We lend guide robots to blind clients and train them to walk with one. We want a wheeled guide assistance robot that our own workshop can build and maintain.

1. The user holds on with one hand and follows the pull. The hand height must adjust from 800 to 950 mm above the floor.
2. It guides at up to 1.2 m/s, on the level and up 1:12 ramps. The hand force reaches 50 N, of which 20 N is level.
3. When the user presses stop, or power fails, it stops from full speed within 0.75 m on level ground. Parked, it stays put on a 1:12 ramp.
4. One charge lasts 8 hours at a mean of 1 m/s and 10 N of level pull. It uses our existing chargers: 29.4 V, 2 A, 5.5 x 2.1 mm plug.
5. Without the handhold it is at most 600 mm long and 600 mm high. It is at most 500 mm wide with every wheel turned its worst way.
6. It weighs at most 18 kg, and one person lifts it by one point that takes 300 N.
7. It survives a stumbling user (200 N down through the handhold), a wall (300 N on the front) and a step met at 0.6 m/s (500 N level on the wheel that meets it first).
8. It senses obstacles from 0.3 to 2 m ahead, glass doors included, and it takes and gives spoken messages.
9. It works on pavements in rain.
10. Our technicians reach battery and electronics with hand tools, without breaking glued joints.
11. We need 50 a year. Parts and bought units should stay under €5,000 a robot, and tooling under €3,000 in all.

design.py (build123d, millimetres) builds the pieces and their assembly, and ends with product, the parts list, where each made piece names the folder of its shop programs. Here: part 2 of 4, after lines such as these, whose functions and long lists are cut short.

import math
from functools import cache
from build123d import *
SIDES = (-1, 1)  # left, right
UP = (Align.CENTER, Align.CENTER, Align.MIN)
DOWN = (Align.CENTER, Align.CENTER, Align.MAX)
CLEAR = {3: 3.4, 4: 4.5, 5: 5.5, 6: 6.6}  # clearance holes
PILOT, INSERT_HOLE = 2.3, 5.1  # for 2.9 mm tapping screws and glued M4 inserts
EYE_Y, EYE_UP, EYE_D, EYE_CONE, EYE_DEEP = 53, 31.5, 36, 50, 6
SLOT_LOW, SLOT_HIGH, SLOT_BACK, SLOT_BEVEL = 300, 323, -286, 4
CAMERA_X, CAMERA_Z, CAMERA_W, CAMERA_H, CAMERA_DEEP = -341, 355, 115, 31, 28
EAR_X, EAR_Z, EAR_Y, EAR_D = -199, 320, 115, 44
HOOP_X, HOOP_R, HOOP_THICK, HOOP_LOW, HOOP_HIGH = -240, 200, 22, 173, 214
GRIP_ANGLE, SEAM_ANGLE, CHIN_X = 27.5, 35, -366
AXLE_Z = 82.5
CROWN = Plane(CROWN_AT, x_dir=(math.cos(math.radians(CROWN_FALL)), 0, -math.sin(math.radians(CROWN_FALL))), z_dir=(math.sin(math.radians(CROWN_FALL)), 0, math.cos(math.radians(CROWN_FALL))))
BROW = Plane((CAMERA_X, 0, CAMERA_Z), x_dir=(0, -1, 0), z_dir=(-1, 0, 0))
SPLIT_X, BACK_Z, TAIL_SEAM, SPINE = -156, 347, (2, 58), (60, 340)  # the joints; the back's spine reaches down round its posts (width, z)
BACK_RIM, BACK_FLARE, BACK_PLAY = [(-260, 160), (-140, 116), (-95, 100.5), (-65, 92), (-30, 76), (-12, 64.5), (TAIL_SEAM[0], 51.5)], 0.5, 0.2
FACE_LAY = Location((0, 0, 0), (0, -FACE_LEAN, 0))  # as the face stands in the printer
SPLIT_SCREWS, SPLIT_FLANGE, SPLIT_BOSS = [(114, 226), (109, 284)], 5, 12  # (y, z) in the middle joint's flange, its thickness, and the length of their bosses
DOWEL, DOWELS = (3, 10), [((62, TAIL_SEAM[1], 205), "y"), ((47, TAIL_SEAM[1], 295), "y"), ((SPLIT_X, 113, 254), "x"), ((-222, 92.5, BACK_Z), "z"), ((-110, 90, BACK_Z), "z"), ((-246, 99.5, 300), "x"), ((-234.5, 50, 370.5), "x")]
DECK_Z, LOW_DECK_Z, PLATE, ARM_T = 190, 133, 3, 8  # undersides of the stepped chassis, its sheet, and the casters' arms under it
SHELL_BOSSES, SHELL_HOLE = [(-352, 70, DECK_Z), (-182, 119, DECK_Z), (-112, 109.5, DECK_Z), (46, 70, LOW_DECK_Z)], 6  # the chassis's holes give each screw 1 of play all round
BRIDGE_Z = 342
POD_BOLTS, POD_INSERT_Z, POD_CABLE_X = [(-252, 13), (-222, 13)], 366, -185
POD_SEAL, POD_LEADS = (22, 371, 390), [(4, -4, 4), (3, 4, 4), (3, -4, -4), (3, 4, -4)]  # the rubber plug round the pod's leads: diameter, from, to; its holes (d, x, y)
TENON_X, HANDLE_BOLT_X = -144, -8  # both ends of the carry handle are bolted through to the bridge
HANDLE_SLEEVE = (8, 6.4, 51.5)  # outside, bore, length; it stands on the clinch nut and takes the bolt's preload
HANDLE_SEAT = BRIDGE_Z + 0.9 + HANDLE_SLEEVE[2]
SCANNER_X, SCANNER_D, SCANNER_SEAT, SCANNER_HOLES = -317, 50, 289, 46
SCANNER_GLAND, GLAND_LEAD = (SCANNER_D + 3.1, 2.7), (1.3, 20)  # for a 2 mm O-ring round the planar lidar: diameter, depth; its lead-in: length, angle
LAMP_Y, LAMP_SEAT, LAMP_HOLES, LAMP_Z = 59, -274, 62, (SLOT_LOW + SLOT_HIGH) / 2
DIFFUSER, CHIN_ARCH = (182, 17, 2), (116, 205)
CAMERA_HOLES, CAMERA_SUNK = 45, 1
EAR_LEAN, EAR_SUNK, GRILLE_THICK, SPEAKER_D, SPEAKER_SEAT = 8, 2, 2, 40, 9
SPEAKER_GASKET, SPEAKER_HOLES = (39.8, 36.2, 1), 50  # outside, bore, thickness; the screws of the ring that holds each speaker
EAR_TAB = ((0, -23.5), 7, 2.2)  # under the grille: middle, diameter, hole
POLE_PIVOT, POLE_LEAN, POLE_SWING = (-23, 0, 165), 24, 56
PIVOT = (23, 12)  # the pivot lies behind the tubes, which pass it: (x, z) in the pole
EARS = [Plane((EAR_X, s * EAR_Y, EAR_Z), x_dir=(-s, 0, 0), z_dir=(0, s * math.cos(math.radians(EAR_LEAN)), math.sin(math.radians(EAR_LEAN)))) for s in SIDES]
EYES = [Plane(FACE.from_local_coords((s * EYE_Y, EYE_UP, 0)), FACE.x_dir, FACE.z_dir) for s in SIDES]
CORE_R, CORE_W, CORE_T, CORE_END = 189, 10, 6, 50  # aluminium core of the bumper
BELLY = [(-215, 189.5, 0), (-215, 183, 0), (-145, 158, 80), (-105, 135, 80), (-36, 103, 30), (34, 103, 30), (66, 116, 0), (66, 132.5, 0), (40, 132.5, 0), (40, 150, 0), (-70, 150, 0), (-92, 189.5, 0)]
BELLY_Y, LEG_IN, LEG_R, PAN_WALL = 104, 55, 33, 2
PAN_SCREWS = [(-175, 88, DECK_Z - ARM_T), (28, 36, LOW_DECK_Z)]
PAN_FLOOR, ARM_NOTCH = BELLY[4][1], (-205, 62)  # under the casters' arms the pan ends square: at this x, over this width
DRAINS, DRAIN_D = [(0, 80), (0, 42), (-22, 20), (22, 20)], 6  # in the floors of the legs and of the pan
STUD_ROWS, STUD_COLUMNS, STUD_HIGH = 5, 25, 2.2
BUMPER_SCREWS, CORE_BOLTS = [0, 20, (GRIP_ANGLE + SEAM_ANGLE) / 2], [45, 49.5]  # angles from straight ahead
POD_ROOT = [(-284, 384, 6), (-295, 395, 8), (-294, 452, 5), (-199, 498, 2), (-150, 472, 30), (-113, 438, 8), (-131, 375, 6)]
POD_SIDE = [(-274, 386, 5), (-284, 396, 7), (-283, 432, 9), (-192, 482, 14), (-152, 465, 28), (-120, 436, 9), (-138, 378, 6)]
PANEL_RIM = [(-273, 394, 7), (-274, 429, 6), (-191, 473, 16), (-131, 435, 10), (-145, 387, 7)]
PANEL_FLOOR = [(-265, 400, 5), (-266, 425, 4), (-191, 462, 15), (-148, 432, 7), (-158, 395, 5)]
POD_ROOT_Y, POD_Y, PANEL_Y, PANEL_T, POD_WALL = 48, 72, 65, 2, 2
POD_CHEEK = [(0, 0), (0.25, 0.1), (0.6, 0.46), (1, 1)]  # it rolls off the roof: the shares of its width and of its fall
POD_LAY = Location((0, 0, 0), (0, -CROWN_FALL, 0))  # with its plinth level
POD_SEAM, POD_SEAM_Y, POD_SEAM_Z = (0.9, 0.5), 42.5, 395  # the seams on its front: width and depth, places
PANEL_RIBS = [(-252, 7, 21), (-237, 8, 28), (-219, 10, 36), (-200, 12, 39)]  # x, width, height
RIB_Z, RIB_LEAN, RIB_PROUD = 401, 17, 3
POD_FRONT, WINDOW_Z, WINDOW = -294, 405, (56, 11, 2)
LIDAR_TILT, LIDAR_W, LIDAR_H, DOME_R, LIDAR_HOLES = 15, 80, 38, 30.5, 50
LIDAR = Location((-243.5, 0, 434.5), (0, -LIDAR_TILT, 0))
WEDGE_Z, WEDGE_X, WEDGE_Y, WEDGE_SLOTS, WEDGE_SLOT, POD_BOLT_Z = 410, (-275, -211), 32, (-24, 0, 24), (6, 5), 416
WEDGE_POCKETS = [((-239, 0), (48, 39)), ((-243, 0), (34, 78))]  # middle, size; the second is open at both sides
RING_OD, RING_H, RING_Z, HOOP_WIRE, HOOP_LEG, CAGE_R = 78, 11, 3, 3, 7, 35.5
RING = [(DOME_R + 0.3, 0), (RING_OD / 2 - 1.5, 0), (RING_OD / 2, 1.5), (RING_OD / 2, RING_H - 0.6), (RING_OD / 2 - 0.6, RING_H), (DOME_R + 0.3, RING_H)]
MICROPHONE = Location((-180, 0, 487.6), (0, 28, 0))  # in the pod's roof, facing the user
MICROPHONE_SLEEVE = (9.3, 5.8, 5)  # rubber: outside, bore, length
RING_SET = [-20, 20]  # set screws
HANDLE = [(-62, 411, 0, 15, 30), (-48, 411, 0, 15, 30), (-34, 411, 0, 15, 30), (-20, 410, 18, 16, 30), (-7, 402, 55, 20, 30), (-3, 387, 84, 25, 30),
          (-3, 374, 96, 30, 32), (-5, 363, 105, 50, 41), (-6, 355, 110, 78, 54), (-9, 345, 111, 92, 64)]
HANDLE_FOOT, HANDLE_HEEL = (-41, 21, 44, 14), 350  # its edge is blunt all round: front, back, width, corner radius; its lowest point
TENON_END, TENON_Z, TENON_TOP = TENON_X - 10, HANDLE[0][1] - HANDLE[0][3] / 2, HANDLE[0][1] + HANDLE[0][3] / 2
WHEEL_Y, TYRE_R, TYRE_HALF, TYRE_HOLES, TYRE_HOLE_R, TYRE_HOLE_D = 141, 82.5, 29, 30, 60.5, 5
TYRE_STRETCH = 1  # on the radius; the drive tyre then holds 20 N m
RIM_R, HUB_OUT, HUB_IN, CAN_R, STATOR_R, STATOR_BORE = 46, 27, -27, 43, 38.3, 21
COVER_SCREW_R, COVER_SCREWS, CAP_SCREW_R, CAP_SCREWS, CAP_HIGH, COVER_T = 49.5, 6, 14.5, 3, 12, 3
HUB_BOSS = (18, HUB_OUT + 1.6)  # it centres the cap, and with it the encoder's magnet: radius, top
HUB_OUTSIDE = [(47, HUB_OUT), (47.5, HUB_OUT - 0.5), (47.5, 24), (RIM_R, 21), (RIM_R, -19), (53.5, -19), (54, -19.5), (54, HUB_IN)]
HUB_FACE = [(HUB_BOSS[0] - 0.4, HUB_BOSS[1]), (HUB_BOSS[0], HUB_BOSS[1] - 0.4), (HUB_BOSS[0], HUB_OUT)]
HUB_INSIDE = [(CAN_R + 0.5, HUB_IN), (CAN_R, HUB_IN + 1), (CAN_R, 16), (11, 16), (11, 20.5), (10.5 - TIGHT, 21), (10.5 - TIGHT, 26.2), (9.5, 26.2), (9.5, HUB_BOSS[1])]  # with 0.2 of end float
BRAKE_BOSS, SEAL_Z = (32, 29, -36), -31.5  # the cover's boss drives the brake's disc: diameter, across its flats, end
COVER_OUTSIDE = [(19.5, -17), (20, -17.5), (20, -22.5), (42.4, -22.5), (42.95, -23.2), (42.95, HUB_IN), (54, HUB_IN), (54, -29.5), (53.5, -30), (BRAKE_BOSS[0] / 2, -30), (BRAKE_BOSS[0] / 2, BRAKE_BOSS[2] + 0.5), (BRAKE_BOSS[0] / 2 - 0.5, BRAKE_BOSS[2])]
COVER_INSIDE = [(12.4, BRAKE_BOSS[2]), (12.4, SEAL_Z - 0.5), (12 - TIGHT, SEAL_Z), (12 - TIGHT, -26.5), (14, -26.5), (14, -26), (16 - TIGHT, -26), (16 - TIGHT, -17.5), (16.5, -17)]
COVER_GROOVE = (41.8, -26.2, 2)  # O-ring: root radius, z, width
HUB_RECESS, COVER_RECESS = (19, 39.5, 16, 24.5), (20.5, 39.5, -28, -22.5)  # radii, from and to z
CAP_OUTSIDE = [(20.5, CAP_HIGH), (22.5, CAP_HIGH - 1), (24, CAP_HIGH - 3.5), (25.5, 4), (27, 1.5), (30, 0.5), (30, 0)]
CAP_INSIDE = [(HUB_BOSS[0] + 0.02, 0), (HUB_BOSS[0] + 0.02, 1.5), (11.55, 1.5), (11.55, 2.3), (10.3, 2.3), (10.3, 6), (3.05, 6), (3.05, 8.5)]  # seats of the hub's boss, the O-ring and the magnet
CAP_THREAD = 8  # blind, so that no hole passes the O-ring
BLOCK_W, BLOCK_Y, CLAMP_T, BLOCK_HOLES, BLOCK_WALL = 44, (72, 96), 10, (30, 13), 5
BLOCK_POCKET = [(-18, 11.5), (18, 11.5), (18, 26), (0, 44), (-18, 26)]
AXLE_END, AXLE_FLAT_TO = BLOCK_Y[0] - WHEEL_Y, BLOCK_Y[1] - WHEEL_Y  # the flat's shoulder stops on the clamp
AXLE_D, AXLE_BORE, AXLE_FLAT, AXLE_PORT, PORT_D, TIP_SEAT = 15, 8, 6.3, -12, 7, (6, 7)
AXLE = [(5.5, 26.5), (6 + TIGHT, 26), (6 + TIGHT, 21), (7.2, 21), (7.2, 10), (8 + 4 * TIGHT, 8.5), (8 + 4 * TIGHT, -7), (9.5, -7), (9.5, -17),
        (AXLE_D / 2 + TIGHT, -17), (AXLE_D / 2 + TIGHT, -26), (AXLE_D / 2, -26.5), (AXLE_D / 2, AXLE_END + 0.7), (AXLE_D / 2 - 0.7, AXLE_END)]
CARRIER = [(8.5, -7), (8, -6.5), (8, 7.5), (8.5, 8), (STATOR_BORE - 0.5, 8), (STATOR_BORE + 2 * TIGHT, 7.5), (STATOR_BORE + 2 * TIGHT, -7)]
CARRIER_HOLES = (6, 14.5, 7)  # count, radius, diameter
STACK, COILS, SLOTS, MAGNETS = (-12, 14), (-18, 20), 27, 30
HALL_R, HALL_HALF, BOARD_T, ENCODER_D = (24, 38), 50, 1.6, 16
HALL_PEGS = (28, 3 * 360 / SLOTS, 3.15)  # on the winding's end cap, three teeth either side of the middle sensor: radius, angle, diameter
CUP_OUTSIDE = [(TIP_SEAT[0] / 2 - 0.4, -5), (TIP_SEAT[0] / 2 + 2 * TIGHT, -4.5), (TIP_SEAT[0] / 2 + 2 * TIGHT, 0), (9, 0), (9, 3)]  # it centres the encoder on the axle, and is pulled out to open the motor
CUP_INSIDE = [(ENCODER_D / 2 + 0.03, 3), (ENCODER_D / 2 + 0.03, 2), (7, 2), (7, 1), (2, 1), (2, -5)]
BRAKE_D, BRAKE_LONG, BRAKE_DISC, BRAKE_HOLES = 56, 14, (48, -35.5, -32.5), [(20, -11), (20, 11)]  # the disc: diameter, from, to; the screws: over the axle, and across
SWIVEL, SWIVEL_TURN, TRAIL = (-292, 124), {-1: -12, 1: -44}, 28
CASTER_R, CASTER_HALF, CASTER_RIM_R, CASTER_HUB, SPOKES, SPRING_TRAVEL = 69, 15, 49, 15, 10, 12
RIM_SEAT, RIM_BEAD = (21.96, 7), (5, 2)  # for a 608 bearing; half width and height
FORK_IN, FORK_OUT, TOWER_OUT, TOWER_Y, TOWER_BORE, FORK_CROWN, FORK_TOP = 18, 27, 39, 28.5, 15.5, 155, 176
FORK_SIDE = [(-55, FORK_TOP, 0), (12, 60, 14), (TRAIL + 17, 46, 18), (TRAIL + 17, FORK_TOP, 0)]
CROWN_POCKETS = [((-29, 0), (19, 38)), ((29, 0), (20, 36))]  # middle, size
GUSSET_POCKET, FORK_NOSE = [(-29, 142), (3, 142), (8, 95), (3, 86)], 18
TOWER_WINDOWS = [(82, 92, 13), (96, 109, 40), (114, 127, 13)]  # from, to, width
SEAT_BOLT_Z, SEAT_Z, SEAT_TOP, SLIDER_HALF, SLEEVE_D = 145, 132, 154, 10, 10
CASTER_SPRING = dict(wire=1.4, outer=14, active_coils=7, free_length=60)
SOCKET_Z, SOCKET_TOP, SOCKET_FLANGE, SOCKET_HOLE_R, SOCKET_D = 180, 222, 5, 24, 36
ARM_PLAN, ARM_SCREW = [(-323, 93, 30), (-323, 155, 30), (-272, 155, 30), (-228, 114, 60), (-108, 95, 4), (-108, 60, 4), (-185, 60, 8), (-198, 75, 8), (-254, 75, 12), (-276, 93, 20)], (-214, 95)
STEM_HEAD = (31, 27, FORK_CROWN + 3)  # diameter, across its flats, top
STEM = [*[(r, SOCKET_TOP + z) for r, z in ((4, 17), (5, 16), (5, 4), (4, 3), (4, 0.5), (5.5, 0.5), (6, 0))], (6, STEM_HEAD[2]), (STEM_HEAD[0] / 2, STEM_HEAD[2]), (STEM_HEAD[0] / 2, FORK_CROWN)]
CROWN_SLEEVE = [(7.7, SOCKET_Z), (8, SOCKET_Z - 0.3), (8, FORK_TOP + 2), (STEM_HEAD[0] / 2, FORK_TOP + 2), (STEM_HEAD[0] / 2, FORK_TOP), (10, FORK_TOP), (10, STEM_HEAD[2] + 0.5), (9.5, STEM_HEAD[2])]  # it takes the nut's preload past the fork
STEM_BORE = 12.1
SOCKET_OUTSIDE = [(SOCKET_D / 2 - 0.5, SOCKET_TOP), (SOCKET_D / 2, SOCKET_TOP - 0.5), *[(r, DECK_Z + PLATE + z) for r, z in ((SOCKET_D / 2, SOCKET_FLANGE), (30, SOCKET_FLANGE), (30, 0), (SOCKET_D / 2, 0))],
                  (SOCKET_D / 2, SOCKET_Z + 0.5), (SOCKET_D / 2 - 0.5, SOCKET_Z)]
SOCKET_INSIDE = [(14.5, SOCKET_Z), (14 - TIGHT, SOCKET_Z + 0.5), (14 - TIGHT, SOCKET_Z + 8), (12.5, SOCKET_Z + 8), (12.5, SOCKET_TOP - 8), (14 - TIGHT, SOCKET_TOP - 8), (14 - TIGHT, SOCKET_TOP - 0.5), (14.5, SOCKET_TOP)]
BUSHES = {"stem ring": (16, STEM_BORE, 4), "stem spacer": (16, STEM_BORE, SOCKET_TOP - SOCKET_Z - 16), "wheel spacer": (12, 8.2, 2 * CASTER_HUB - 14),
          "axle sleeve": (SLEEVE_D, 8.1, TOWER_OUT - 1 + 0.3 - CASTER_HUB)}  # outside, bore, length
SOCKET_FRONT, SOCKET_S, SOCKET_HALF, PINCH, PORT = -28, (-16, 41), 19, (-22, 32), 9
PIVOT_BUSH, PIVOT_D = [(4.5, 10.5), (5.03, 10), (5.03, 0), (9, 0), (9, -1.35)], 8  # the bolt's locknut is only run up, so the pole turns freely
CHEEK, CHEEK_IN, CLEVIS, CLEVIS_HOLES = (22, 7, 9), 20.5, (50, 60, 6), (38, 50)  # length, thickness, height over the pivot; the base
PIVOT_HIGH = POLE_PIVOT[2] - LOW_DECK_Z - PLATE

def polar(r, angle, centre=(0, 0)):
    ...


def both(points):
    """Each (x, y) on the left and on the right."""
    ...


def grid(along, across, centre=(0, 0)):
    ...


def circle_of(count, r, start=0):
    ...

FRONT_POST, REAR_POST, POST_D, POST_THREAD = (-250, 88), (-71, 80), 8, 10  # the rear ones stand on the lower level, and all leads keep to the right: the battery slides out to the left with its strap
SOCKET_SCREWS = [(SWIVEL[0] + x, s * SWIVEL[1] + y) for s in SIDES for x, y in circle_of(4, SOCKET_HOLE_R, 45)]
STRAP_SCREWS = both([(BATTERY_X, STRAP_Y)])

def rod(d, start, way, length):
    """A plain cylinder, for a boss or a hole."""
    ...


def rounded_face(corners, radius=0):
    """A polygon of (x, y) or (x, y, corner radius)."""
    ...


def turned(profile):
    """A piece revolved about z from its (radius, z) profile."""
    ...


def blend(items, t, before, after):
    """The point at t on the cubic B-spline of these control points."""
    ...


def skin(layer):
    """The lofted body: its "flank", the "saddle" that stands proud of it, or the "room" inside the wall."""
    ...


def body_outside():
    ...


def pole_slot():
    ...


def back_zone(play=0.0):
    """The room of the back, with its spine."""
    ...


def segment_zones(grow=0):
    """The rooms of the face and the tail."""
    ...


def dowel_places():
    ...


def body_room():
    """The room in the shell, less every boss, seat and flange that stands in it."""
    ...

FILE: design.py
@cache
def shell():
    with BuildPart() as openings:
        with BuildSketch(BROW.offset(5)):
            SlotOverall(CAMERA_W + 0.6, CAMERA_H + 0.6)
        extrude(amount=-(5 + CAMERA_SUNK + CAMERA_DEEP))
        with BuildSketch(Plane.YZ.offset(CHIN_X - 4)):  # arch under the chin, where the fan draws its air
            with Locations((0, CHIN_ARCH[1] - 30)):
                RectangleRounded(CHIN_ARCH[0], 60, 18)
        extrude(amount=12)
        with Locations((SLOT_BACK, 0, LAMP_Z)):
            Box(2 * DIFFUSER[2], DIFFUSER[0] + 0.4, DIFFUSER[1] + 0.4)
        with Locations(*[(LAMP_SEAT - 5, s * LAMP_Y, LAMP_Z) for s in SIDES]):
            Box(13, LAMP_HOLES - 9, 14)
        with BuildSketch(Plane.XY.offset(150)):  # way for the bumper's core
            with Locations((HOOP_X, 0)):
                Circle(CORE_R + CORE_W / 2 + 0.5)
                Circle(CORE_R - CORE_W / 2 - 0.5, mode=Mode.SUBTRACT)
            Polygon((HOOP_X, 0), *[polar(300, 180 + s * (SEAM_ANGLE + 3), (HOOP_X, 0)) for s in SIDES], align=None, mode=Mode.INTERSECT)
        extrude(amount=DECK_Z + PLATE + CORE_T + 0.5 - 150)
    bore, mouth = SCANNER_GLAND[0] / 2, SCANNER_GLAND[0] / 2 + GLAND_LEAD[0] * math.tan(math.radians(GLAND_LEAD[1]))
    gland = turned([(0, -2), (mouth, -2), (mouth, 0), (bore, GLAND_LEAD[0]), (bore, SCANNER_GLAND[1]), (0, SCANNER_GLAND[1])])
    holes = [rod(SCANNER_D + 0.6, (SCANNER_X, 0, 280), (0, 0, 1), 25), Location((SCANNER_X, 0, SCANNER_SEAT)) * gland, rod(POD_SEAL[0], (POD_CABLE_X, 0, 360), (0, 0, 1), 30)]
    holes += [rod(HANDLE_SLEEVE[0] + 1.5, (HANDLE_BOLT_X, 0, 330), (0, 0, 1), 50), rod(12, (CAMERA_X + 20, 42, CAMERA_Z), (1, 0, 0), 15)]
    holes += [rod(CLEAR[5], (TENON_X, 0, 330), (0, 0, 1), 60)] + [rod(CLEAR[4], (x, y, 330), (0, 0, 1), 60) for x, y in both(POD_BOLTS)] + [rod(INSERT_HOLE, (x, y, POD_INSERT_Z + 6), (0, 0, -1), 7) for x, y in both(POD_BOLTS)]
    for s in SIDES:
        holes += [rod(INSERT_HOLE, (x, s * y, z), (0, 0, 1), PLATE + 10) for x, y, z in SHELL_BOSSES]
        holes += [rod(CLEAR[3], (CAMERA_X + 20, s * CAMERA_HOLES / 2, CAMERA_Z), (1, 0, 0), 15)]
        holes += [rod(PILOT, (SCANNER_X + k * SCANNER_HOLES / 2, s * SCANNER_HOLES / 2, SCANNER_SEAT - 1), (0, 0, 1), 9.5) for k in SIDES]
        holes += [rod(PILOT, (LAMP_SEAT + 1, s * LAMP_Y + k * LAMP_HOLES / 2, LAMP_Z), (-1, 0, 0), 9.6) for k in SIDES]
        holes += [rod(d, (SPLIT_X, s * y, z), (way, 0, 0), deep) for y, z in SPLIT_SCREWS for d, way, deep in ((PILOT, -1, SPLIT_BOSS + 1), (CLEAR[3], 1, SPLIT_FLANGE + 1))]
    holes += [eye.location * turned([(0, 1), (EYE_CONE / 2 + 1.2, 1), (EYE_D / 2 + 0.1, -EYE_DEEP), (EYE_D / 2 + 0.1, -EYE_DEEP - 4), (13, -EYE_DEEP - 4), (13, -18), (0, -18)]) for eye in EYES]
    seat, back = -EAR_SUNK - GRILLE_THICK, -SPEAKER_SEAT
    holes += [ear.location * turned([(0, 5), (EAR_D / 2 + 7, 5), (EAR_D / 2 + 0.1, -EAR_SUNK), (EAR_D / 2 + 0.1, seat), (19.5, seat), (18, back), (SPEAKER_D / 2 + 0.1, back), (SPEAKER_D / 2 + 0.1, back - 8), (0, back - 8)]) for ear in EARS]
    holes += [ear.location * rod(d, (*EAR_TAB[0], 5), (0, 0, -1), 5 - to) for ear in EARS for d, to in ((EAR_TAB[1] + 0.3, seat), (EAR_TAB[2], seat - 2))]
    holes += [ear.location * rod(PILOT, (k * SPEAKER_HOLES / 2, 0, back - 5), (0, 0, 1), 9.7) for ear in EARS for k in SIDES]
    holes += [place * rod(DOWEL[0] + 0.15, (0, 0, -0.5), (0, 0, 1), DOWEL[1] + 1) for place in dowel_places()]
    with BuildPart() as whole:
        add(body_outside())
        add(body_room(), mode=Mode.SUBTRACT)
        add([openings.part, pole_slot(), *holes], mode=Mode.SUBTRACT)
    return whole.part


def segment(zone, less=(), lay=Location()):
    with BuildPart() as piece:
        add(lay * shell())
        add(lay * zone, mode=Mode.INTERSECT)
        for other in less:
            add(other, mode=Mode.SUBTRACT)
    return piece.part


@cache
def flank(way):
    """The left flank, ahead of the joint (-1) or behind it."""
    return segment(Solid.make_box(260, 200, 300, Plane((SPLIT_X - 260 * (way < 0), -200, 100))), [back_zone(BACK_PLAY), segment_zones()[way > 0]])


def other_hand(shape, about=Plane.XZ):
    with BuildPart() as piece:
        add(shape)
        mirror(about=about, mode=Mode.REPLACE)
    return piece.part


def make_face_shell():
    return segment(segment_zones()[0], lay=FACE_LAY)


def make_back_shell():
    return segment(back_zone(), segment_zones()[:1])


def make_tail_shell():
    return segment(segment_zones()[1])


def make_left_shoulder():
    return flank(-1)


def make_right_shoulder():
    return other_hand(flank(-1))


def make_left_haunch():
    return flank(1)


def make_right_haunch():
    return other_hand(flank(1))


def make_ear_grille():
    with BuildPart() as piece:
        with BuildSketch():
            Circle(EAR_D / 2)
            with Locations(EAR_TAB[0]):
                Circle(EAR_TAB[1] / 2)
                Circle(EAR_TAB[2] / 2, mode=Mode.SUBTRACT)
            Circle(1.9, mode=Mode.SUBTRACT)
            for ring in (1, 2, 3):
                with PolarLocations(5.9 * ring, 6 * ring):
                    Circle(1.9, mode=Mode.SUBTRACT)
        extrude(amount=GRILLE_THICK)
    return piece.part


def make_diffuser():
    with BuildPart() as piece:
        Box(*DIFFUSER, align=UP)
    return piece.part


def belly(inset):
    """The pan with its two legs; with an inset, the room in it."""
    with BuildPart() as pan:
        with BuildSketch(Plane.XZ):
            add(rounded_face([(x, 230 if k == 0 else z, r) for k, (x, z, r) in enumerate(BELLY[:7])] + [(BELLY[6][0], 230, 0)]))
            if inset:
                offset(amount=-inset, kind=Kind.INTERSECTION)
        extrude(amount=BELLY_Y - inset, both=True)
        fillet([e for e in pan.edges() if abs(abs(e.center().Y) - BELLY_Y + inset) < 0.01 and e.bounding_box().size.X > 1 and e.center().Z < 200], 8 - inset)
        for s in SIDES:
            with BuildPart(mode=Mode.ADD) as leg:
                with BuildSketch(Plane.XZ.offset(s * (LEG_IN + 2 * inset))):
                    add(rounded_face([(-LEG_R - 6 + inset, 128, 0), (-LEG_R + inset, AXLE_Z - LEG_R + inset, 30 - inset), (LEG_R - inset, AXLE_Z - LEG_R + inset, 30 - inset), (LEG_R + 16 - inset, 128, 0)]))
                extrude(amount=s * (BELLY_Y - LEG_IN - 3 * inset))
                fillet([e for e in leg.edges() if e.bounding_box().size.Y < 0.01 and abs(e.center().Y) < 70 and e.center().Z < 127], 5 - inset)
    return pan.part


def make_belly_pan():
    with BuildPart() as piece:
        add(belly(0))
        add(belly(PAN_WALL), mode=Mode.SUBTRACT)
        with BuildSketch(Plane.XZ):  # rim
            Polygon(*[c[:2] for c in BELLY[7:]], (-230, BELLY[0][1]), (-230, 240), (80, 240), (80, BELLY[7][1]), align=None)
        extrude(amount=120, both=True, mode=Mode.SUBTRACT)
        for x, y, z in PAN_SCREWS:  # screw wells
            wells = [rod(16, (x, s * y, 90), (0, 0, 1), z - 90) for s in SIDES]
            add([well & belly(1) for well in wells])
            with BuildSketch(Plane.XY.offset(90)):  # pointed, to print without support
                with Locations(*both([(x, y)])):
                    Circle(4.5)
                    Rectangle(4.5, 4.5, rotation=45, align=Align.MIN)
            extrude(amount=z - 93, mode=Mode.SUBTRACT)
            add([rod(CLEAR[4], (x, s * y, z - 4), (0, 0, 1), 5) for s in SIDES], mode=Mode.SUBTRACT)
        for s in SIDES:
            with BuildSketch(Plane.XZ.offset(s * LEG_IN)):  # sunk face and round cap on the leg
                with Locations((0, AXLE_Z)):
                    RectangleRounded(48, 46, 20)
                    Circle(13, mode=Mode.SUBTRACT)
                with Locations((0, PAN_FLOOR)):  # it ends under the pan's floor, which drains into it by a square slot
                    Rectangle(48, 10, align=(Align.CENTER, Align.MIN), mode=Mode.SUBTRACT)
                    Rectangle(2 * DRAIN_D, 2 * (PAN_WALL + 1))
            extrude(amount=s * 2.5, mode=Mode.SUBTRACT)
            with BuildSketch(Plane.XZ.offset(s * BELLY_Y)):  # way for the brake
                with Locations((0, AXLE_Z + 50)):
                    SlotCenterToCenter(100, BRAKE_D + 1.5, rotation=90)
            extrude(amount=-s * 3, mode=Mode.SUBTRACT)
            with Locations((BELLY[0][0], s * BELLY_Y, DECK_Z - ARM_T)):  # way for the caster's arm
                Box(160, ARM_NOTCH[1], 20, align=UP, mode=Mode.SUBTRACT)
                Box(2 * (ARM_NOTCH[0] - BELLY[0][0]), ARM_NOTCH[1], 20, mode=Mode.SUBTRACT)
        add([rod(DRAIN_D, (*p, 40), (0, 0, 1), 68) for p in both(DRAINS)], mode=Mode.SUBTRACT)
    return piece.part


def bumper_section(outer):
    r, low, high = HOOP_R - HOOP_THICK, HOOP_LOW, HOOP_HIGH
    return rounded_face([(r, low, 4), (outer, low, 2), (outer, high, 4), (r, high, 7)])


def bumper_arc(outer, half, screws):
    """A length of the hoop about z, with the groove and screw holes for its core."""
    with BuildPart() as arc:
        with BuildSketch(Plane.XZ.rotated((0, 0, -half))):
            add(bumper_section(outer))
            with Locations((CORE_R, DECK_Z + PLATE + CORE_T)):
                Rectangle(CORE_W + 0.6, 40, align=(Align.CENTER, Align.MAX), mode=Mode.SUBTRACT)
        revolve(axis=Axis.Z, revolution_arc=2 * half)
        add([rod(PILOT, (*polar(CORE_R, a), DECK_Z), (0, 0, 1), PLATE + CORE_T + 11) for a in screws], mode=Mode.SUBTRACT)
    return arc.part


def make_bumper_grip():
    base, half, pitch = HOOP_R - STUD_HIGH + 0.4, GRIP_ANGLE - 0.1, (HOOP_HIGH - HOOP_LOW - 6) / STUD_ROWS
    step = 2 * half / STUD_COLUMNS
    stud = Solid.make_wedge(math.radians(step) * base - 0.5, STUD_HIGH + 0.3, pitch - 0.3, 3.2, 3.1, 3.9, 3.6)
    stud = stud.translate(-Vector(stud.bounding_box().center().X, 0.3, stud.bounding_box().center().Z))
    with BuildPart() as piece:
        add(bumper_arc(base, half, [-BUMPER_SCREWS[1], *BUMPER_SCREWS[:2]]))
        with Locations(*[Location((*polar(base, a), HOOP_LOW + 2 + pitch * (row + 0.5)), (0, 0, a - 90)) for a in [step * (k + 0.5) - half for k in range(STUD_COLUMNS)] for row in range(STUD_ROWS)]):
            add(stud)
    return piece.part


def make_bumper_end():
    return bumper_arc(HOOP_R, (SEAM_ANGLE - GRIP_ANGLE) / 2 - 0.1, [0])


def core_holes(angles):
    return [polar(CORE_R, a, (HOOP_X, 0)) for a in sorted({180 + s * a for a in angles for s in SIDES})]


def core_outline():
    with BuildSketch() as outline:
        SlotArc(Edge.make_three_point_arc(*[polar(CORE_R, 180 + a, (HOOP_X, 0)) for a in (-CORE_END, 0, CORE_END)]), CORE_W)
    return outline.sketch


def make_bumper_core():
    with BuildPart() as piece:
        with BuildSketch():
            add(core_outline())
            for angles, d in ((BUMPER_SCREWS, CLEAR[3]), (CORE_BOLTS, 4)):
                with Locations(*core_holes(angles)):
                    Circle(d / 2, mode=Mode.SUBTRACT)
        extrude(amount=CORE_T)
    return piece.part


@cache
def pod_body(inset):
    root, side = POD_ROOT_Y - inset, POD_Y - inset
    with BuildPart() as pod:
        for out, fall in POD_CHEEK:
            corners = [[a + (b - a) * fall for a, b in zip(p, q)] for p, q in zip(POD_ROOT, POD_SIDE)]
            with BuildSketch(Plane.XZ.offset(root + (side - root) * out)):
                add(rounded_face([(x, z, r + inset) for x, z, r in corners]))
                if inset:
                    offset(amount=-inset)
        loft()
        mirror(about=Plane.XZ)
        extrude(pod.faces().filter_by(Plane.XZ).sort_by(Axis.Y)[1], amount=2 * root, dir=(0, 1, 0))
    return pod.part


def pod_seams():
    wide, deep = POD_SEAM
    with BuildPart() as seams:
        with Locations(*[(POD_FRONT, s * POD_SEAM_Y, 388) for s in SIDES]):
            Box(16, wide, 34, align=UP)
        with Locations(*[(POD_FRONT - 6, s * (POD_SEAM_Y + POD_Y - 4) / 2, POD_SEAM_Z) for s in SIDES]):
            Box(36, POD_Y - 4 - POD_SEAM_Y, wide)
        add(pod_body(0).moved(Location((1.5 * deep, 0, 0))), mode=Mode.SUBTRACT)
    return seams.part


def make_top_housing():
    with BuildPart() as inside:
        add(pod_body(POD_WALL))
        for s in SIDES:  # the wall behind each sunk panel
            for corners, y in ((PANEL_RIM, POD_Y - POD_WALL), (PANEL_FLOOR, PANEL_Y - PANEL_T - POD_WALL)):
                with BuildSketch(Plane.XZ.offset(s * y)):
                    add(rounded_face(corners))
                    offset(amount=POD_WALL + 0.5)
            loft(ruled=True, mode=Mode.SUBTRACT)
        add([rod(11, (x, y, 370), (0, 0, 1), WEDGE_Z - 370) for x, y in both(POD_BOLTS)], mode=Mode.SUBTRACT)
        add(MICROPHONE * rod(13, (0, 0, 0), (0, 0, -1), MICROPHONE_SLEEVE[2]), mode=Mode.SUBTRACT)  # boss round the microphone's sleeve
        with Locations((TENON_END - 2.5, 0, TENON_Z - 2.5)):  # socket for the handle, on its post
            Box(45, 35, 20.5, align=(Align.MIN, Align.CENTER, Align.MIN), mode=Mode.SUBTRACT)
        add([rod(11, (TENON_X, 0, 370), (0, 0, 1), TENON_Z - 371), rod(26, (POD_CABLE_X, 0, 370), (0, 0, 1), 18)], mode=Mode.SUBTRACT)  # the standpipe holds the leads' seal
        with Locations((POD_FRONT + 6, 0, 380)):  # seat of the lamp
            Box(14, 76, 41, align=UP, mode=Mode.SUBTRACT)
    with BuildPart() as housing:
        add(pod_body(0))
        with BuildSketch(CROWN):  # plinth
            with Locations((64, 0)):
                RectangleRounded(140, 92, 12)
        extrude(amount=3.5)
        with Locations((POD_FRONT - 5, 0, 380)):  # the middle of the front lies back between the cheeks
            Box(10, 2 * POD_SEAM_Y, 80, align=UP, mode=Mode.SUBTRACT)
        add([inside.part, pod_seams()], mode=Mode.SUBTRACT)
        for s in SIDES:
            with BuildSketch(Plane.XZ.offset(s * POD_Y)):
                add(rounded_face(PANEL_RIM))
            with BuildSketch(Plane.XZ.offset(s * PANEL_Y)):
                add(rounded_face(PANEL_FLOOR))
            loft(ruled=True, mode=Mode.SUBTRACT)
            with BuildSketch(Plane.XZ.offset(s * PANEL_Y)):
                add(rounded_face(PANEL_FLOOR))
            extrude(amount=-s * PANEL_T, mode=Mode.SUBTRACT)
            with BuildSketch(Plane.XZ.offset(s * PANEL_Y)):
                add(rounded_face(PANEL_FLOOR))
                offset(amount=-3.5)
            extrude(amount=-s * 6, mode=Mode.SUBTRACT)
        with BuildSketch(Plane(LIDAR).offset(-1)):  # pocket of the lidar
            with Locations((-14, 0)):
                RectangleRounded(LIDAR_W + 30, LIDAR_W + 4, 3)
        extrude(amount=90, mode=Mode.SUBTRACT)
        front = Plane((POD_FRONT, 0, WINDOW_Z), x_dir=(0, -1, 0), z_dir=(-1, 0, 0))
        for depth, w, h, r in ((0, 78, 20, 7), (2.5, WINDOW[0] + 8, WINDOW[1] + 3, 4)):
            with BuildSketch(front.offset(-depth)):
                RectangleRounded(w, h, r)
        loft(ruled=True, mode=Mode.SUBTRACT)
        for grow, depth in ((0.4, 2.5 + WINDOW[2]), (-3, 8)):
            with BuildSketch(front):
                RectangleRounded(WINDOW[0] + grow, WINDOW[1] + grow, 2)
            extrude(amount=-depth, mode=Mode.SUBTRACT)
        with Locations((POD_FRONT + 11, 0, WINDOW_Z)):
            Box(8, LAMP_HOLES - 9, 14, mode=Mode.SUBTRACT)
        with BuildSketch(Plane.YZ.offset(TENON_END - 0.3)):
            with Locations((0, HANDLE[0][1] + 0.3)):
                RectangleRounded(HANDLE[0][4] + 0.6, HANDLE[0][3] + 0.6, 5)
        extrude(amount=40, mode=Mode.SUBTRACT)
        holes = [rod(CLEAR[4], (x, y, 360), (0, 0, 1), 55) for x, y in both(POD_BOLTS)] + [rod(3, (TENON_X + 4, s * 28, 379.5), (1, 0, 0), 20) for s in SIDES]  # bolts, drains
        holes += [rod(PILOT, (POD_FRONT + 14, s * LAMP_HOLES / 2, WINDOW_Z), (-1, 0, 0), 9.6) for s in SIDES]  # lamp
        add([*holes, MICROPHONE * rod(MICROPHONE_SLEEVE[0] - 0.3, (0, 0, 2), (0, 0, -1), 8), rod(CLEAR[5], (TENON_X, 0, 360), (0, 0, 1), 50), rod(11, (TENON_X, 0, TENON_TOP - 1), (0, 0, 1), 70)], mode=Mode.SUBTRACT)
    with BuildPart() as piece:
        add(POD_LAY * housing.part)
        add(POD_LAY * rod(POD_SEAL[0], (POD_CABLE_X, 0, 360), (0, 0, 1), 30), mode=Mode.SUBTRACT)
    return piece.part


def make_left_panel():
    """Its z points outward."""
    lean = math.tan(math.radians(RIB_LEAN))
    with BuildPart() as piece:
        with BuildSketch():
            add(rounded_face(PANEL_FLOOR))
            offset(amount=-0.25)
        extrude(amount=PANEL_T)
        with BuildSketch(Plane.XY.offset(PANEL_T)):
            for x, w, h in PANEL_RIBS:
                Polygon((x, RIB_Z), (x + w, RIB_Z), (x + w + h * lean, RIB_Z + h), (x + h * lean, RIB_Z + h), align=None)
        extrude(amount=RIB_PROUD, taper=20)
    return piece.part


def make_right_panel():
    return other_hand(make_left_panel(), Plane.XY)


def make_top_window():
    with BuildPart() as piece:
        with BuildSketch():
            RectangleRounded(*WINDOW[:2], 2)
        extrude(amount=WINDOW[2])
    return piece.part


def make_carry_handle():
    with BuildPart() as piece:
        for t in range(2 * len(HANDLE) - 1):
            x, z, lean, high, wide = [blend(size, t / 2, 2 * size[0] - size[1], 2 * size[-1] - size[-2]) for size in zip(*HANDLE)]
            with BuildSketch(Plane((x, 0, z), x_dir=(0, 1, 0), z_dir=(math.cos(math.radians(lean)), 0, -math.sin(math.radians(lean))))):
                RectangleRounded(wide, high, 0.36 * min(wide, high))
        loft()
        front, back, wide, corner = HANDLE_FOOT
        with BuildSketch(Plane.XY.offset(BRIDGE_Z + 35)):
            Rectangle(200, 200)
            with Locations(((front + back) / 2, 0)):
                RectangleRounded(back - front, wide, corner, mode=Mode.SUBTRACT)
        extrude(amount=-80, mode=Mode.SUBTRACT)
        split(bisect_by=Plane.XY.offset(HANDLE_HEEL))
        extrude(piece.faces().sort_by(Axis.X)[0], amount=HANDLE[0][0] - TENON_END)
        with BuildSketch(CROWN.offset(-3)):  # strip along the back
            with Locations((196, 0)):
                RectangleRounded(104, 34, 8)
        extrude(amount=5.5)
        add([skin("saddle"), pole_slot()], mode=Mode.SUBTRACT)
        add([rod(HANDLE_SLEEVE[0] + 1, (HANDLE_BOLT_X, 0, 340), (0, 0, 1), 80), rod(13.4, (HANDLE_BOLT_X, 0, HANDLE_SEAT), (0, 0, 1), 40), rod(CLEAR[5], (TENON_X, 0, TENON_Z - 1), (0, 0, 1), 20)], mode=Mode.SUBTRACT)
    return piece.part


def make_pod_seal():
    d, low, top = POD_SEAL
    with BuildPart() as piece:
        with BuildSketch(Plane.XY.offset(low)):
            Circle(d / 2 + 0.6)
            for hole, x, y in POD_LEADS:
                with Locations((x, y)):
                    Circle(hole / 2, mode=Mode.SUBTRACT)
        extrude(amount=top - low)
    return piece.part


def make_handle_sleeve():
    return bush(*HANDLE_SLEEVE)


def make_lidar_wedge():
    with BuildPart() as piece:
        with Locations((sum(WEDGE_X) / 2, 0, WEDGE_Z)):
            Box(WEDGE_X[1] - WEDGE_X[0], 2 * WEDGE_Y, 40, align=UP)
            with Locations(*[(0, y) for y in WEDGE_SLOTS]):
                Box(80, *WEDGE_SLOT, align=UP, mode=Mode.SUBTRACT)
        split(bisect_by=Plane(LIDAR), keep=Keep.BOTTOM)
        add([r for x, y in both(POD_BOLTS) for r in (rod(CLEAR[4], (x, y, WEDGE_Z), (0, 0, 1), 9), rod(8, (x, y, POD_BOLT_Z), (0, 0, 1), 40))], mode=Mode.SUBTRACT)
        add([LIDAR * rod(3, (*p, 0), (0, 0, -1), 8) for p in grid(LIDAR_HOLES, LIDAR_HOLES)], mode=Mode.SUBTRACT)
        with BuildSketch(Plane.XY.offset(POD_BOLT_Z + 2)):
            for middle, size in WEDGE_POCKETS:
                with Locations(middle):
                    RectangleRounded(*size, 6.5)
        extrude(amount=40, mode=Mode.SUBTRACT)
    return piece.part


def make_dome_lidar():
    with BuildPart() as piece:
        with BuildSketch(Plane.YZ):
            add(rounded_face([(-LIDAR_W / 2 - 1, 0, 0), (LIDAR_W / 2 + 1, 0, 0), (LIDAR_W / 2 + 1, LIDAR_H, 6), (-LIDAR_W / 2 - 1, LIDAR_H, 6)]))
        extrude(amount=LIDAR_W / 2, both=True)
        with BuildSketch(Plane.XY.offset(5)):  # cooling slots
            with GridLocations(9.5, LIDAR_W, 8, 2):
                Rectangle(5.5, 22)
            Circle(DOME_R + 6, mode=Mode.SUBTRACT)
            with GridLocations(LIDAR_HOLES, LIDAR_HOLES, 2, 2):
                Circle(4.5, mode=Mode.SUBTRACT)
        extrude(amount=LIDAR_H, mode=Mode.SUBTRACT)
        with Locations((0, 0, LIDAR_H)):
            Cylinder(DOME_R + 1.5, RING_Z, align=UP)
            Cylinder(DOME_R, RING_Z + RING_H, align=UP)
            with GridLocations(LIDAR_HOLES, LIDAR_HOLES, 2, 2):
                CounterBoreHole(CLEAR[3] / 2, 3, 4)
    return piece.part


def make_lidar_dome():
    with BuildPart() as piece:
        Cylinder(DOME_R, 2, align=UP)
        with Locations((0, 0, 2)):
            Sphere(DOME_R, arc_size1=0, align=UP)
    return piece.part


def make_cage_ring():
    with BuildPart() as piece:
        add(turned(RING))
        add([rod(HOOP_WIRE + 0.1, (*polar(CAGE_R, 45 + 90 * k), RING_H), (0, 0, -1), HOOP_LEG - HOOP_WIRE * (k % 2)) for k in range(4)], mode=Mode.SUBTRACT)
        add([rod(3, (*polar(DOME_R - 1, a), RING_H / 2), (*polar(1, a), 0), 12) for a in RING_SET], mode=Mode.SUBTRACT)
    return piece.part


def make_cage_hoop():
    with BuildPart() as piece:
        with BuildLine(Plane.XZ):
            Line((CAGE_R, 0), (CAGE_R, HOOP_LEG))
            CenterArc((0, HOOP_LEG), CAGE_R, 0, 180)
            Line((-CAGE_R, HOOP_LEG), (-CAGE_R, 0))
        with BuildSketch():
            with Locations((CAGE_R, 0)):
                Circle(HOOP_WIRE / 2)
        sweep()
    return piece.part


def make_depth_camera():
    """Its z looks forward, with the glass at z = 0."""
    with BuildPart() as piece:
        with BuildSketch():
            SlotOverall(CAMERA_W, CAMERA_H)
        extrude(amount=-CAMERA_DEEP)
        with BuildSketch():
            SlotOverall(52, 19)
        extrude(amount=-1, mode=Mode.SUBTRACT)
        with Locations((-15, 0, -1), (2, 0, -1), (16, 0, -1)):
            Cone(4, 6.5, 2, align=DOWN, mode=Mode.SUBTRACT)
        add([rod(3, (s * CAMERA_HOLES / 2, 0, -CAMERA_DEEP), (0, 0, 1), 7) for s in SIDES], mode=Mode.SUBTRACT)
    return piece.part


def make_eye_sensor():
    r = EYE_D / 2
    return turned([(0, 0), (6, 0), (6, -0.8), (7.5, -0.8), (7.5, 0), (12, 0), (12, -0.8), (13.5, -0.8), (13.5, 0.4), (r - 1.5, 0.4), (r, -0.6), (r, -4), (12.5, -4), (12.5, -22), (5, -22), (5, -26), (0, -26)])


def make_planar_lidar():
    with BuildPart() as piece:
        with BuildSketch():
            RectangleRounded(SCANNER_HOLES + 9, SCANNER_HOLES + 9, 5)
            with GridLocations(SCANNER_HOLES, SCANNER_HOLES, 2, 2):
                Circle(CLEAR[3] / 2, mode=Mode.SUBTRACT)
        extrude(amount=-2)
        Cylinder(SCANNER_D / 2 - 1, 12, align=DOWN)
        Cylinder(SCANNER_D / 2, SLOT_HIGH - 1.5 - SCANNER_SEAT, align=UP)
        fillet(piece.edges().sort_by(Axis.Z)[-1], 3)
    return piece.part


@cache
def tyre_body(inset):
    with BuildPart() as tyre:
        with BuildSketch(Plane.XZ):
            with BuildLine():
                half = TYRE_HALF - inset
                Spline((64, half), (74 - inset * 0.6, half - 4 + inset * 0.3), (80.5 - inset, 13), (TYRE_R - inset, 0), (80.5 - inset, -13), (74 - inset * 0.6, 4 - half - inset * 0.3), (64, -half), tangents=[(1, 0), (-1, 0)])
                Polyline((64, -half), (54.5, -half), (54.5, -19), (RIM_R - TYRE_STRETCH, -19), (RIM_R - TYRE_STRETCH, 21), (47.5, 24), (48.5, half), (64, half))
            make_face()
        revolve(axis=Axis.Z)
    return tyre.part


def make_drive_tyre():
    with BuildPart() as groove:
        with BuildSketch(Plane((70, 0, 14), x_dir=(0, 1, 0), z_dir=(1, 0, 0.8))):
            SlotArc(Edge.make_three_point_arc((-14, -17), (-3, -2), (1, 11)), 3.6)
        extrude(amount=22)
        add(tyre_body(1.8), mode=Mode.SUBTRACT)
    with BuildPart() as piece:
        add(tyre_body(0))
        with PolarLocations(0, TYRE_HOLES):
            add([groove.part, groove.part.mirror(Plane.XY).rotate(Axis.Z, 180 / TYRE_HOLES)], mode=Mode.SUBTRACT)
        with PolarLocations(TYRE_HOLE_R, TYRE_HOLES, 5):
            Cylinder(TYRE_HOLE_D / 2, 70, mode=Mode.SUBTRACT)
    return piece.part


def countersink(at, way, size=3):
    """The seat and clearance hole of an ISO 10642 screw."""
    return Plane(at, z_dir=way).location * turned([(0, 0), (1.12 * size, 0), (CLEAR[size] / 2, 1.12 * size - CLEAR[size] / 2), (CLEAR[size] / 2, 14), (0, 14)])


def ring(inner, outer, low, high):
    return turned([(inner, low), (outer, low), (outer, high), (inner, high)])

def make_hub():
    with BuildPart() as piece:
        add(turned(HUB_FACE + HUB_OUTSIDE + HUB_INSIDE))
        add(ring(*HUB_RECESS), mode=Mode.SUBTRACT)
        add([rod(3, (*p, HUB_IN), (0, 0, 1), 8) for p in circle_of(COVER_SCREWS, COVER_SCREW_R)], mode=Mode.SUBTRACT)
        add([rod(3, (*p, HUB_BOSS[1]), (0, 0, -1), CAP_THREAD) for p in circle_of(CAP_SCREWS, CAP_SCREW_R, -20)], mode=Mode.SUBTRACT)
    return piece.part


def make_hub_cover():
    r, z, w = COVER_GROOVE
    with BuildPart() as piece:
        add(turned(COVER_OUTSIDE + COVER_INSIDE))
        add([ring(r, CAN_R, z, z + w), ring(*COVER_RECESS)], mode=Mode.SUBTRACT)
        with Locations(*[(0, s * (BRAKE_BOSS[1] / 2 + 2), SEAL_Z) for s in SIDES]):
            Box(BRAKE_BOSS[0], 4, 10, align=DOWN, mode=Mode.SUBTRACT)
        add([countersink((*p, HUB_IN - COVER_T), (0, 0, 1)) for p in circle_of(COVER_SCREWS, COVER_SCREW_R)], mode=Mode.SUBTRACT)
    return piece.part


def make_hub_cap():
    with BuildPart() as piece:
        add(turned([(0, CAP_HIGH), *CAP_OUTSIDE, *CAP_INSIDE, (0, CAP_INSIDE[-1][1])]))
        with Locations((0, 0, CAP_HIGH)):
            with Locations(*circle_of(CAP_SCREWS, CAP_SCREW_R, -20)):
                CounterBoreHole(CLEAR[3] / 2, 3.25, 3.5)
    return piece.part


def make_axle():
    with BuildPart() as piece:
        add(turned([*AXLE, (AXLE_BORE / 2, AXLE_END), (AXLE_BORE / 2, AXLE_PORT + 4), (2, AXLE_PORT + 5.2), *[(r, AXLE[0][1] - z) for r, z in ((2, TIP_SEAT[1] + 0.6), (TIP_SEAT[0] / 2, TIP_SEAT[1]), (TIP_SEAT[0] / 2, 0))]]))
        with Locations((AXLE_FLAT, 0, AXLE_FLAT_TO)):
            Box(5, 20, 40, align=(Align.MIN, Align.CENTER, Align.MAX), mode=Mode.SUBTRACT)
        add(rod(PORT_D, (0, 0, AXLE_PORT), (1, 0, 0), 12), mode=Mode.SUBTRACT)
    return piece.part


def make_stator_carrier():
    with BuildPart() as piece:
        add(turned(CARRIER))
        with PolarLocations(CARRIER_HOLES[1], CARRIER_HOLES[0]):
            Hole(CARRIER_HOLES[2] / 2)
    return piece.part


def make_stator_core():
    with BuildPart() as piece:
        with BuildSketch(Plane.XY.offset(STACK[0])):
            Circle(STATOR_R)
            Circle(STATOR_R - 1.6, mode=Mode.SUBTRACT)
            with PolarLocations(STATOR_R, SLOTS, 180 / SLOTS):
                Rectangle(5, 1.8, mode=Mode.SUBTRACT)
            with PolarLocations(30.7, SLOTS):
                Rectangle(13, 3)
            Circle(25)
            Circle(STATOR_BORE, mode=Mode.SUBTRACT)
        extrude(amount=STACK[1] - STACK[0])
    return piece.part


def hall_pegs():
    return [polar(HALL_PEGS[0], s * HALL_PEGS[1]) for s in SIDES]


def make_stator_winding():
    with BuildPart() as coil:
        with BuildSketch(Plane.XY.offset(COILS[0] + 1)):
            Polygon((25.2, -2.6), (36.4, -3.9), (36.4, 3.9), (25.2, 2.6), align=None)
        extrude(amount=COILS[1] - COILS[0] - 1)
        chamfer(coil.edges().group_by(Axis.Z)[-1].sort_by(SortBy.LENGTH)[-2:], 1.8)
        with Locations((30, 0, sum(STACK) / 2)):
            Box(16, 3, STACK[1] - STACK[0], mode=Mode.SUBTRACT)
    with BuildPart() as piece:
        with PolarLocations(0, SLOTS):
            add(coil.part)
        add(ring(24, 31, COILS[0], COILS[0] + 2))  # star ring
        add([rod(HALL_PEGS[2], (*p, COILS[0]), (0, 0, -1), BOARD_T + 1) for p in hall_pegs()])
    return piece.part


def make_magnet_ring():
    with BuildPart() as piece:
        with BuildSketch(Plane.XY.offset(-21.5)):
            Circle(CAN_R - 0.02)
            Circle(STATOR_R + 0.5, mode=Mode.SUBTRACT)
            with PolarLocations(STATOR_R + 1, MAGNETS):
                Rectangle(3, 0.9, mode=Mode.SUBTRACT)
        extrude(amount=37.5)
    return piece.part


def make_hall_board():
    with BuildPart() as piece:
        with BuildSketch():
            Circle(HALL_R[1])
            Circle(HALL_R[0], mode=Mode.SUBTRACT)
            Polygon((0, 0), polar(90, -HALL_HALF), polar(90, HALL_HALF), align=None, mode=Mode.INTERSECT)
            with Locations(*hall_pegs()):
                Circle(1.6, mode=Mode.SUBTRACT)
        extrude(amount=BOARD_T)
    return piece.part


def make_encoder_board():
    with BuildPart() as piece:
        Cylinder(ENCODER_D / 2, BOARD_T, align=UP)
    return piece.part


def make_encoder_cup():
    return turned(CUP_OUTSIDE + CUP_INSIDE)


def make_brake_body():
    """Magnet, springs, armature and end plate, round the room of the disc."""
    d, low, top = BRAKE_DISC
    back, boss = AXLE_FLAT_TO, BRAKE_BOSS[0] / 2 + 1
    with BuildPart() as piece:
        add(ring(AXLE_D / 2 + 1.5, BRAKE_D / 2, back, back + BRAKE_LONG))
        add([ring(0, boss, BRAKE_BOSS[2] - 0.7, 0), ring(0, d / 2 + 1, low - 0.1, top + 0.1)], mode=Mode.SUBTRACT)
        add([rod(4, (-x, y, back), (0, 0, 1), 7) for x, y in BRAKE_HOLES], mode=Mode.SUBTRACT)
    return piece.part


def make_brake_disc():
    d, low, top = BRAKE_DISC
    with BuildSketch() as bore:
        Circle(BRAKE_BOSS[0] / 2 + 0.04)
        Rectangle(d, BRAKE_BOSS[1] + 0.08, mode=Mode.INTERSECT)
    with BuildPart() as piece:
        with BuildSketch(Plane.XY.offset(low)):
            Circle(d / 2)
            add(bore.sketch, mode=Mode.SUBTRACT)
        extrude(amount=top - low)
    return piece.part


def block_outline():
    """About the axle, with y up: the seat is open below, where the clamp bears on the axle's flat."""
    w, r, low = BLOCK_W / 2, AXLE_D / 2 + 0.02, 0.3 - AXLE_FLAT
    return [(-w, low, 0), (-r, low, 0), (-r, r, r - 0.01), (r, r, r - 0.01), (r, low, 0), (w, low, 0), (w, LOW_DECK_Z - AXLE_Z, 0), (-w, LOW_DECK_Z - AXLE_Z, 0)]


def make_axle_block():
    top, low, half = LOW_DECK_Z - AXLE_Z, 0.3 - AXLE_FLAT, (BLOCK_Y[1] - BLOCK_Y[0]) / 2
    with BuildPart() as piece:
        with BuildSketch():
            add(rounded_face(block_outline()))
        extrude(amount=half, both=True)
        with BuildSketch(Plane.XY.offset(BLOCK_WALL - half)):  # the brake is screwed to the pocket's floor
            add(rounded_face(BLOCK_POCKET, 7))
        extrude(amount=2 * half, mode=Mode.SUBTRACT)
        add([rod(CLEAR[4], (x, y, -half), (0, 0, 1), BLOCK_WALL) for y, x in BRAKE_HOLES], mode=Mode.SUBTRACT)
        add([rod(5, (a * BLOCK_HOLES[0] / 2, y, b * BLOCK_HOLES[1] / 2), (0, way, 0), 13) for a in SIDES for b in SIDES for y, way in ((top, -1), (low, 1))], mode=Mode.SUBTRACT)
    return piece.part


def make_axle_clamp():
    with BuildPart() as piece:
        with BuildSketch():
            RectangleRounded(BLOCK_W, BLOCK_Y[1] - BLOCK_Y[0], 3)
            with GridLocations(*BLOCK_HOLES, 2, 2):
                Circle(CLEAR[5] / 2, mode=Mode.SUBTRACT)
        extrude(amount=CLAMP_T)
    return piece.part


def make_caster_fork():
    with BuildPart() as half:
        with BuildSketch(Plane.XZ.offset(FORK_IN)):
            add(rounded_face(FORK_SIDE))
        extrude(amount=FORK_OUT - FORK_IN)
        with BuildSketch(Plane.XY.offset(FORK_CROWN)):  # crown
            Polygon((FORK_SIDE[0][0], 0), (FORK_SIDE[0][0], -FORK_IN - 1), (TRAIL + 17, -FORK_IN - 1), (TRAIL + 17, 0), align=None)
        extrude(amount=FORK_TOP - FORK_CROWN)
        with BuildSketch(Plane.XZ):
            Polygon(FORK_SIDE[0][:2], FORK_SIDE[1][:2], (-70, 60), (-70, FORK_TOP), align=None)
        extrude(amount=50, mode=Mode.SUBTRACT)
        with BuildPart():  # spring tower
            with BuildSketch(Plane.XY.offset(40)):
                add(rounded_face([(TRAIL - 19, -FORK_OUT + 1, 0), (TRAIL - 11, -TOWER_OUT, 4), (TRAIL + 12, -TOWER_OUT, 4), (TRAIL + 17, -FORK_OUT - 3, 0), (TRAIL + 17, -FORK_OUT + 1, 0)]))
            extrude(amount=FORK_TOP - 12 - 40)
            with BuildSketch(Plane.XZ):
                add(rounded_face(FORK_SIDE))
            extrude(amount=50, mode=Mode.INTERSECT)
        with BuildSketch(Plane.XZ.offset(FORK_OUT)):  # gusset's pocket
            Polygon(*GUSSET_POCKET, align=None)
        extrude(amount=-5, mode=Mode.SUBTRACT)
        with BuildSketch(Plane.XZ.offset(FORK_OUT)):  # label field and the line above it
            with Locations((-10, 155)):
                Rectangle(33, 17)
            with Locations((-3, 168)):
                Rectangle(110, 1.5)
        extrude(amount=-1.2, mode=Mode.SUBTRACT)
        for low, high, wide in TOWER_WINDOWS:
            with Locations((TRAIL, -TOWER_OUT - 4, (low + high) / 2)):
                Box(wide, 2 * (TOWER_OUT + 4 - TOWER_Y - 3), high - low, mode=Mode.SUBTRACT)
        with BuildSketch(Plane.XZ.offset(TOWER_OUT)):  # sunk seats of the two bolts
            with Locations((TRAIL, SEAT_BOLT_Z - 3)):
                SlotOverall(24, 18, rotation=90)
            with Locations((TRAIL, CASTER_R + SPRING_TRAVEL / 2)):
                SlotCenterToCenter(SPRING_TRAVEL, 17, rotation=90)
        extrude(amount=-1, mode=Mode.SUBTRACT)
        with BuildSketch(Plane.XZ):  # the slot's ends stop the axle
            with Locations((TRAIL, CASTER_R + SPRING_TRAVEL / 2)):
                SlotCenterToCenter(SPRING_TRAVEL - 0.4, SLEEVE_D + 0.4, rotation=90)
        extrude(amount=50, mode=Mode.SUBTRACT)
        add([rod(TOWER_BORE, (TRAIL, -TOWER_Y, SEAT_TOP), (0, 0, -1), 120), rod(CLEAR[5], (TRAIL, -TOWER_Y, SEAT_BOLT_Z), (0, -1, 0), 20)], mode=Mode.SUBTRACT)
    with BuildPart() as piece:
        add(half.part)
        mirror(about=Plane.XZ)
        with BuildSketch(Plane.XY.offset(100)):  # round nose
            with Locations((FORK_SIDE[0][0] + FORK_NOSE, 0)):
                Rectangle(FORK_NOSE + 2, 2 * FORK_OUT + 4, align=(Align.MAX, Align.CENTER))
                SlotOverall(2 * FORK_OUT, 2 * FORK_NOSE, rotation=90, mode=Mode.SUBTRACT)
        extrude(amount=FORK_TOP, mode=Mode.SUBTRACT)
        with BuildSketch(Plane.XY.offset(FORK_TOP)):
            for middle, size in CROWN_POCKETS:
                with Locations(middle):
                    RectangleRounded(*size, 8)
        extrude(amount=-14, mode=Mode.SUBTRACT)
        with BuildSketch(Plane.XY.offset(STEM_HEAD[2])):  # the stem's head lies in it, and can't turn
            Circle(STEM_HEAD[0] / 2 + 0.4)
            Rectangle(40, STEM_HEAD[1] + 0.8, mode=Mode.INTERSECT)
        extrude(amount=-4, mode=Mode.SUBTRACT)
        add(rod(2 * CROWN_SLEEVE[5][0] + 0.3, (0, 0, FORK_CROWN), (0, 0, 1), 30), mode=Mode.SUBTRACT)
    return piece.part


def bead(r):
    """The ridge that keeps the caster's tyre on its rim."""
    half, high = RIM_BEAD
    return [(r, -half), (r + high, high - half), (r + high, half - high), (r, half)]


def make_caster_rim():
    with BuildPart() as piece:
        with BuildSketch():
            Circle(CASTER_RIM_R + 2)
            Circle(CASTER_RIM_R - 1.5, mode=Mode.SUBTRACT)
            with PolarLocations(31, SPOKES):
                Rectangle(35, 2.6)
        extrude(amount=CASTER_HALF - 1.5, both=True)
        Cylinder(15, 2 * CASTER_HUB)
        add(turned([(CASTER_RIM_R, -RIM_BEAD[0]), *bead(CASTER_RIM_R + 2), (CASTER_RIM_R, RIM_BEAD[0])]))
        add([rod(RIM_SEAT[0], (0, 0, s * CASTER_HUB), (0, 0, -s), RIM_SEAT[1]) for s in SIDES] + [rod(19, (0, 0, -CASTER_HUB), (0, 0, 1), 2 * CASTER_HUB)], mode=Mode.SUBTRACT)
    return piece.part


def make_caster_tyre():
    r, h = CASTER_RIM_R + 2 - TYRE_STRETCH, CASTER_HALF
    with BuildPart() as piece:
        with BuildSketch(Plane.XZ):
            add(rounded_face([(r, -h + 1.5, 0), (r + 3, -h + 1, 0), (r + 4, -h, 0), (CASTER_R, -h, 11), (CASTER_R, h, 11), (r + 4, h, 0), (r + 3, h - 1, 0), (r, h - 1.5, 0), *bead(r)[::-1]]))
        revolve(axis=Axis.Z)
        add([ring(r + 7, r + 7.8, s * (h - 0.5), s * (h + 1)) for s in SIDES], mode=Mode.SUBTRACT)  # line on each wall
        for s in SIDES:  # tread
            with Locations(*[Location((*polar(CASTER_R, a), 0), (0, 0, a)) * Location((-0.7, 0, s * 6.5), (s * 35, -s * 14, 0)) for a in range(6 + 3 * s, 360, 12)]):
                Box(3, 1.3, 10, mode=Mode.SUBTRACT)
    return piece.part


def bush(outside, bore, length):
    with BuildPart() as piece:
        Cylinder(outside / 2, length, align=UP)
        Hole(bore / 2)
    return piece.part


def make_stem_ring():
    return bush(*BUSHES["stem ring"])


def make_stem_spacer():
    return bush(*BUSHES["stem spacer"])


def make_wheel_spacer():
    return bush(*BUSHES["wheel spacer"])


def make_axle_sleeve():
    return bush(*BUSHES["axle sleeve"])


def make_caster_stem():
    with BuildPart() as piece:
        add(turned([(0, STEM[0][1]), *STEM, (0, STEM[-1][1])]))
        Box(40, STEM_HEAD[1], STEM[0][1] + 1, align=UP, mode=Mode.INTERSECT)
    return piece.part


def make_crown_sleeve():
    return turned([*CROWN_SLEEVE, (STEM_BORE / 2, STEM_HEAD[2]), (STEM_BORE / 2, SOCKET_Z)])


def make_caster_socket():
    with BuildPart() as piece:
        add(turned(SOCKET_OUTSIDE + SOCKET_INSIDE))
        add([rod(CLEAR[4], (*p, DECK_Z + PLATE), (0, 0, 1), SOCKET_FLANGE) for p in circle_of(4, SOCKET_HOLE_R, 45)], mode=Mode.SUBTRACT)
    return piece.part


def arm_blank():
    """The right one; the left is the same piece turned over."""
    return plate(ARM_PLAN, [(SOCKET_D + 0.3, [SWIVEL])])


def arm_threads():
    return [*SOCKET_SCREWS[4:], ARM_SCREW, PAN_SCREWS[0][:2], STRAP_SCREWS[1]]


def make_caster_arm():
    with BuildPart() as piece:
        extrude(arm_blank(), amount=ARM_T, dir=(0, 0, 1))
        add([rod(CLEAR[4], (*FRONT_POST, 0), (0, 0, 1), ARM_T), *[rod(4, (*p, 0), (0, 0, 1), ARM_T) for p in arm_threads()]], mode=Mode.SUBTRACT)
    return piece.part


def plug_profile(low, high):
    r = TOWER_BORE / 2 - 0.35
    return [(r - 0.5, high), (r, high - 0.5), (r, low)]


def make_spring_slider():
    with BuildPart() as piece:
        add(turned([(0, SLIDER_HALF), *plug_profile(-SLIDER_HALF, SLIDER_HALF), (0, -SLIDER_HALF)]))
        Cylinder(SLEEVE_D / 2 + 0.05, 20, rotation=(90, 0, 0), mode=Mode.SUBTRACT)
    return piece.part


def make_spring_seat():
    low, high = SEAT_Z - SEAT_BOLT_Z, SEAT_TOP - SEAT_BOLT_Z
    with BuildPart() as piece:
        add(turned([(0, high), *plug_profile(low, high), (0, low)]))
        Cylinder(2.5, 20, rotation=(90, 0, 0), mode=Mode.SUBTRACT)
    return piece.part


def make_caster_spring():
    return bush(CASTER_SPRING["outer"], CASTER_SPRING["outer"] - 2 * CASTER_SPRING["wire"], SEAT_Z - CASTER_R - SLIDER_HALF)


def make_pole_clevis():
    with BuildPart() as piece:
        Box(*CLEVIS, align=UP)
        with Locations(*both([(0, CHEEK_IN + CHEEK[1] / 2)])):
            Box(*CHEEK[:2], PIVOT_HIGH + CHEEK[2], align=UP)
        add([rod(PIVOT_D + 0.1, (0, -30, PIVOT_HIGH), (0, 1, 0), 60), *[rod(CLEAR[5], (*p, 0), (0, 0, 1), CLEVIS[2]) for p in grid(*CLEVIS_HOLES)]], mode=Mode.SUBTRACT)
    return piece.part


def socket_outline():
    """Side view (x, z); the heel stands on the clevis's base when the pole is up."""
    (x, z), (low, high), drop, lean = PIVOT, SOCKET_S, PIVOT_HIGH - CLEVIS[2], math.radians(POLE_LEAN)
    heel = x + (drop - (z - low) * math.cos(lean)) / math.sin(lean)
    return [(-SOCKET_HALF, low, 3), (heel, low, 0), (*polar(7, POLE_LEAN, (heel, low)), 0), (x + 10, z - 4, 8), (x + 10, z + 6, 8), (x + 5, high, 3), (SOCKET_FRONT, high, 2), (SOCKET_FRONT, PINCH[1] - 8, 3), (-SOCKET_HALF, PINCH[1] - 17, 8)]
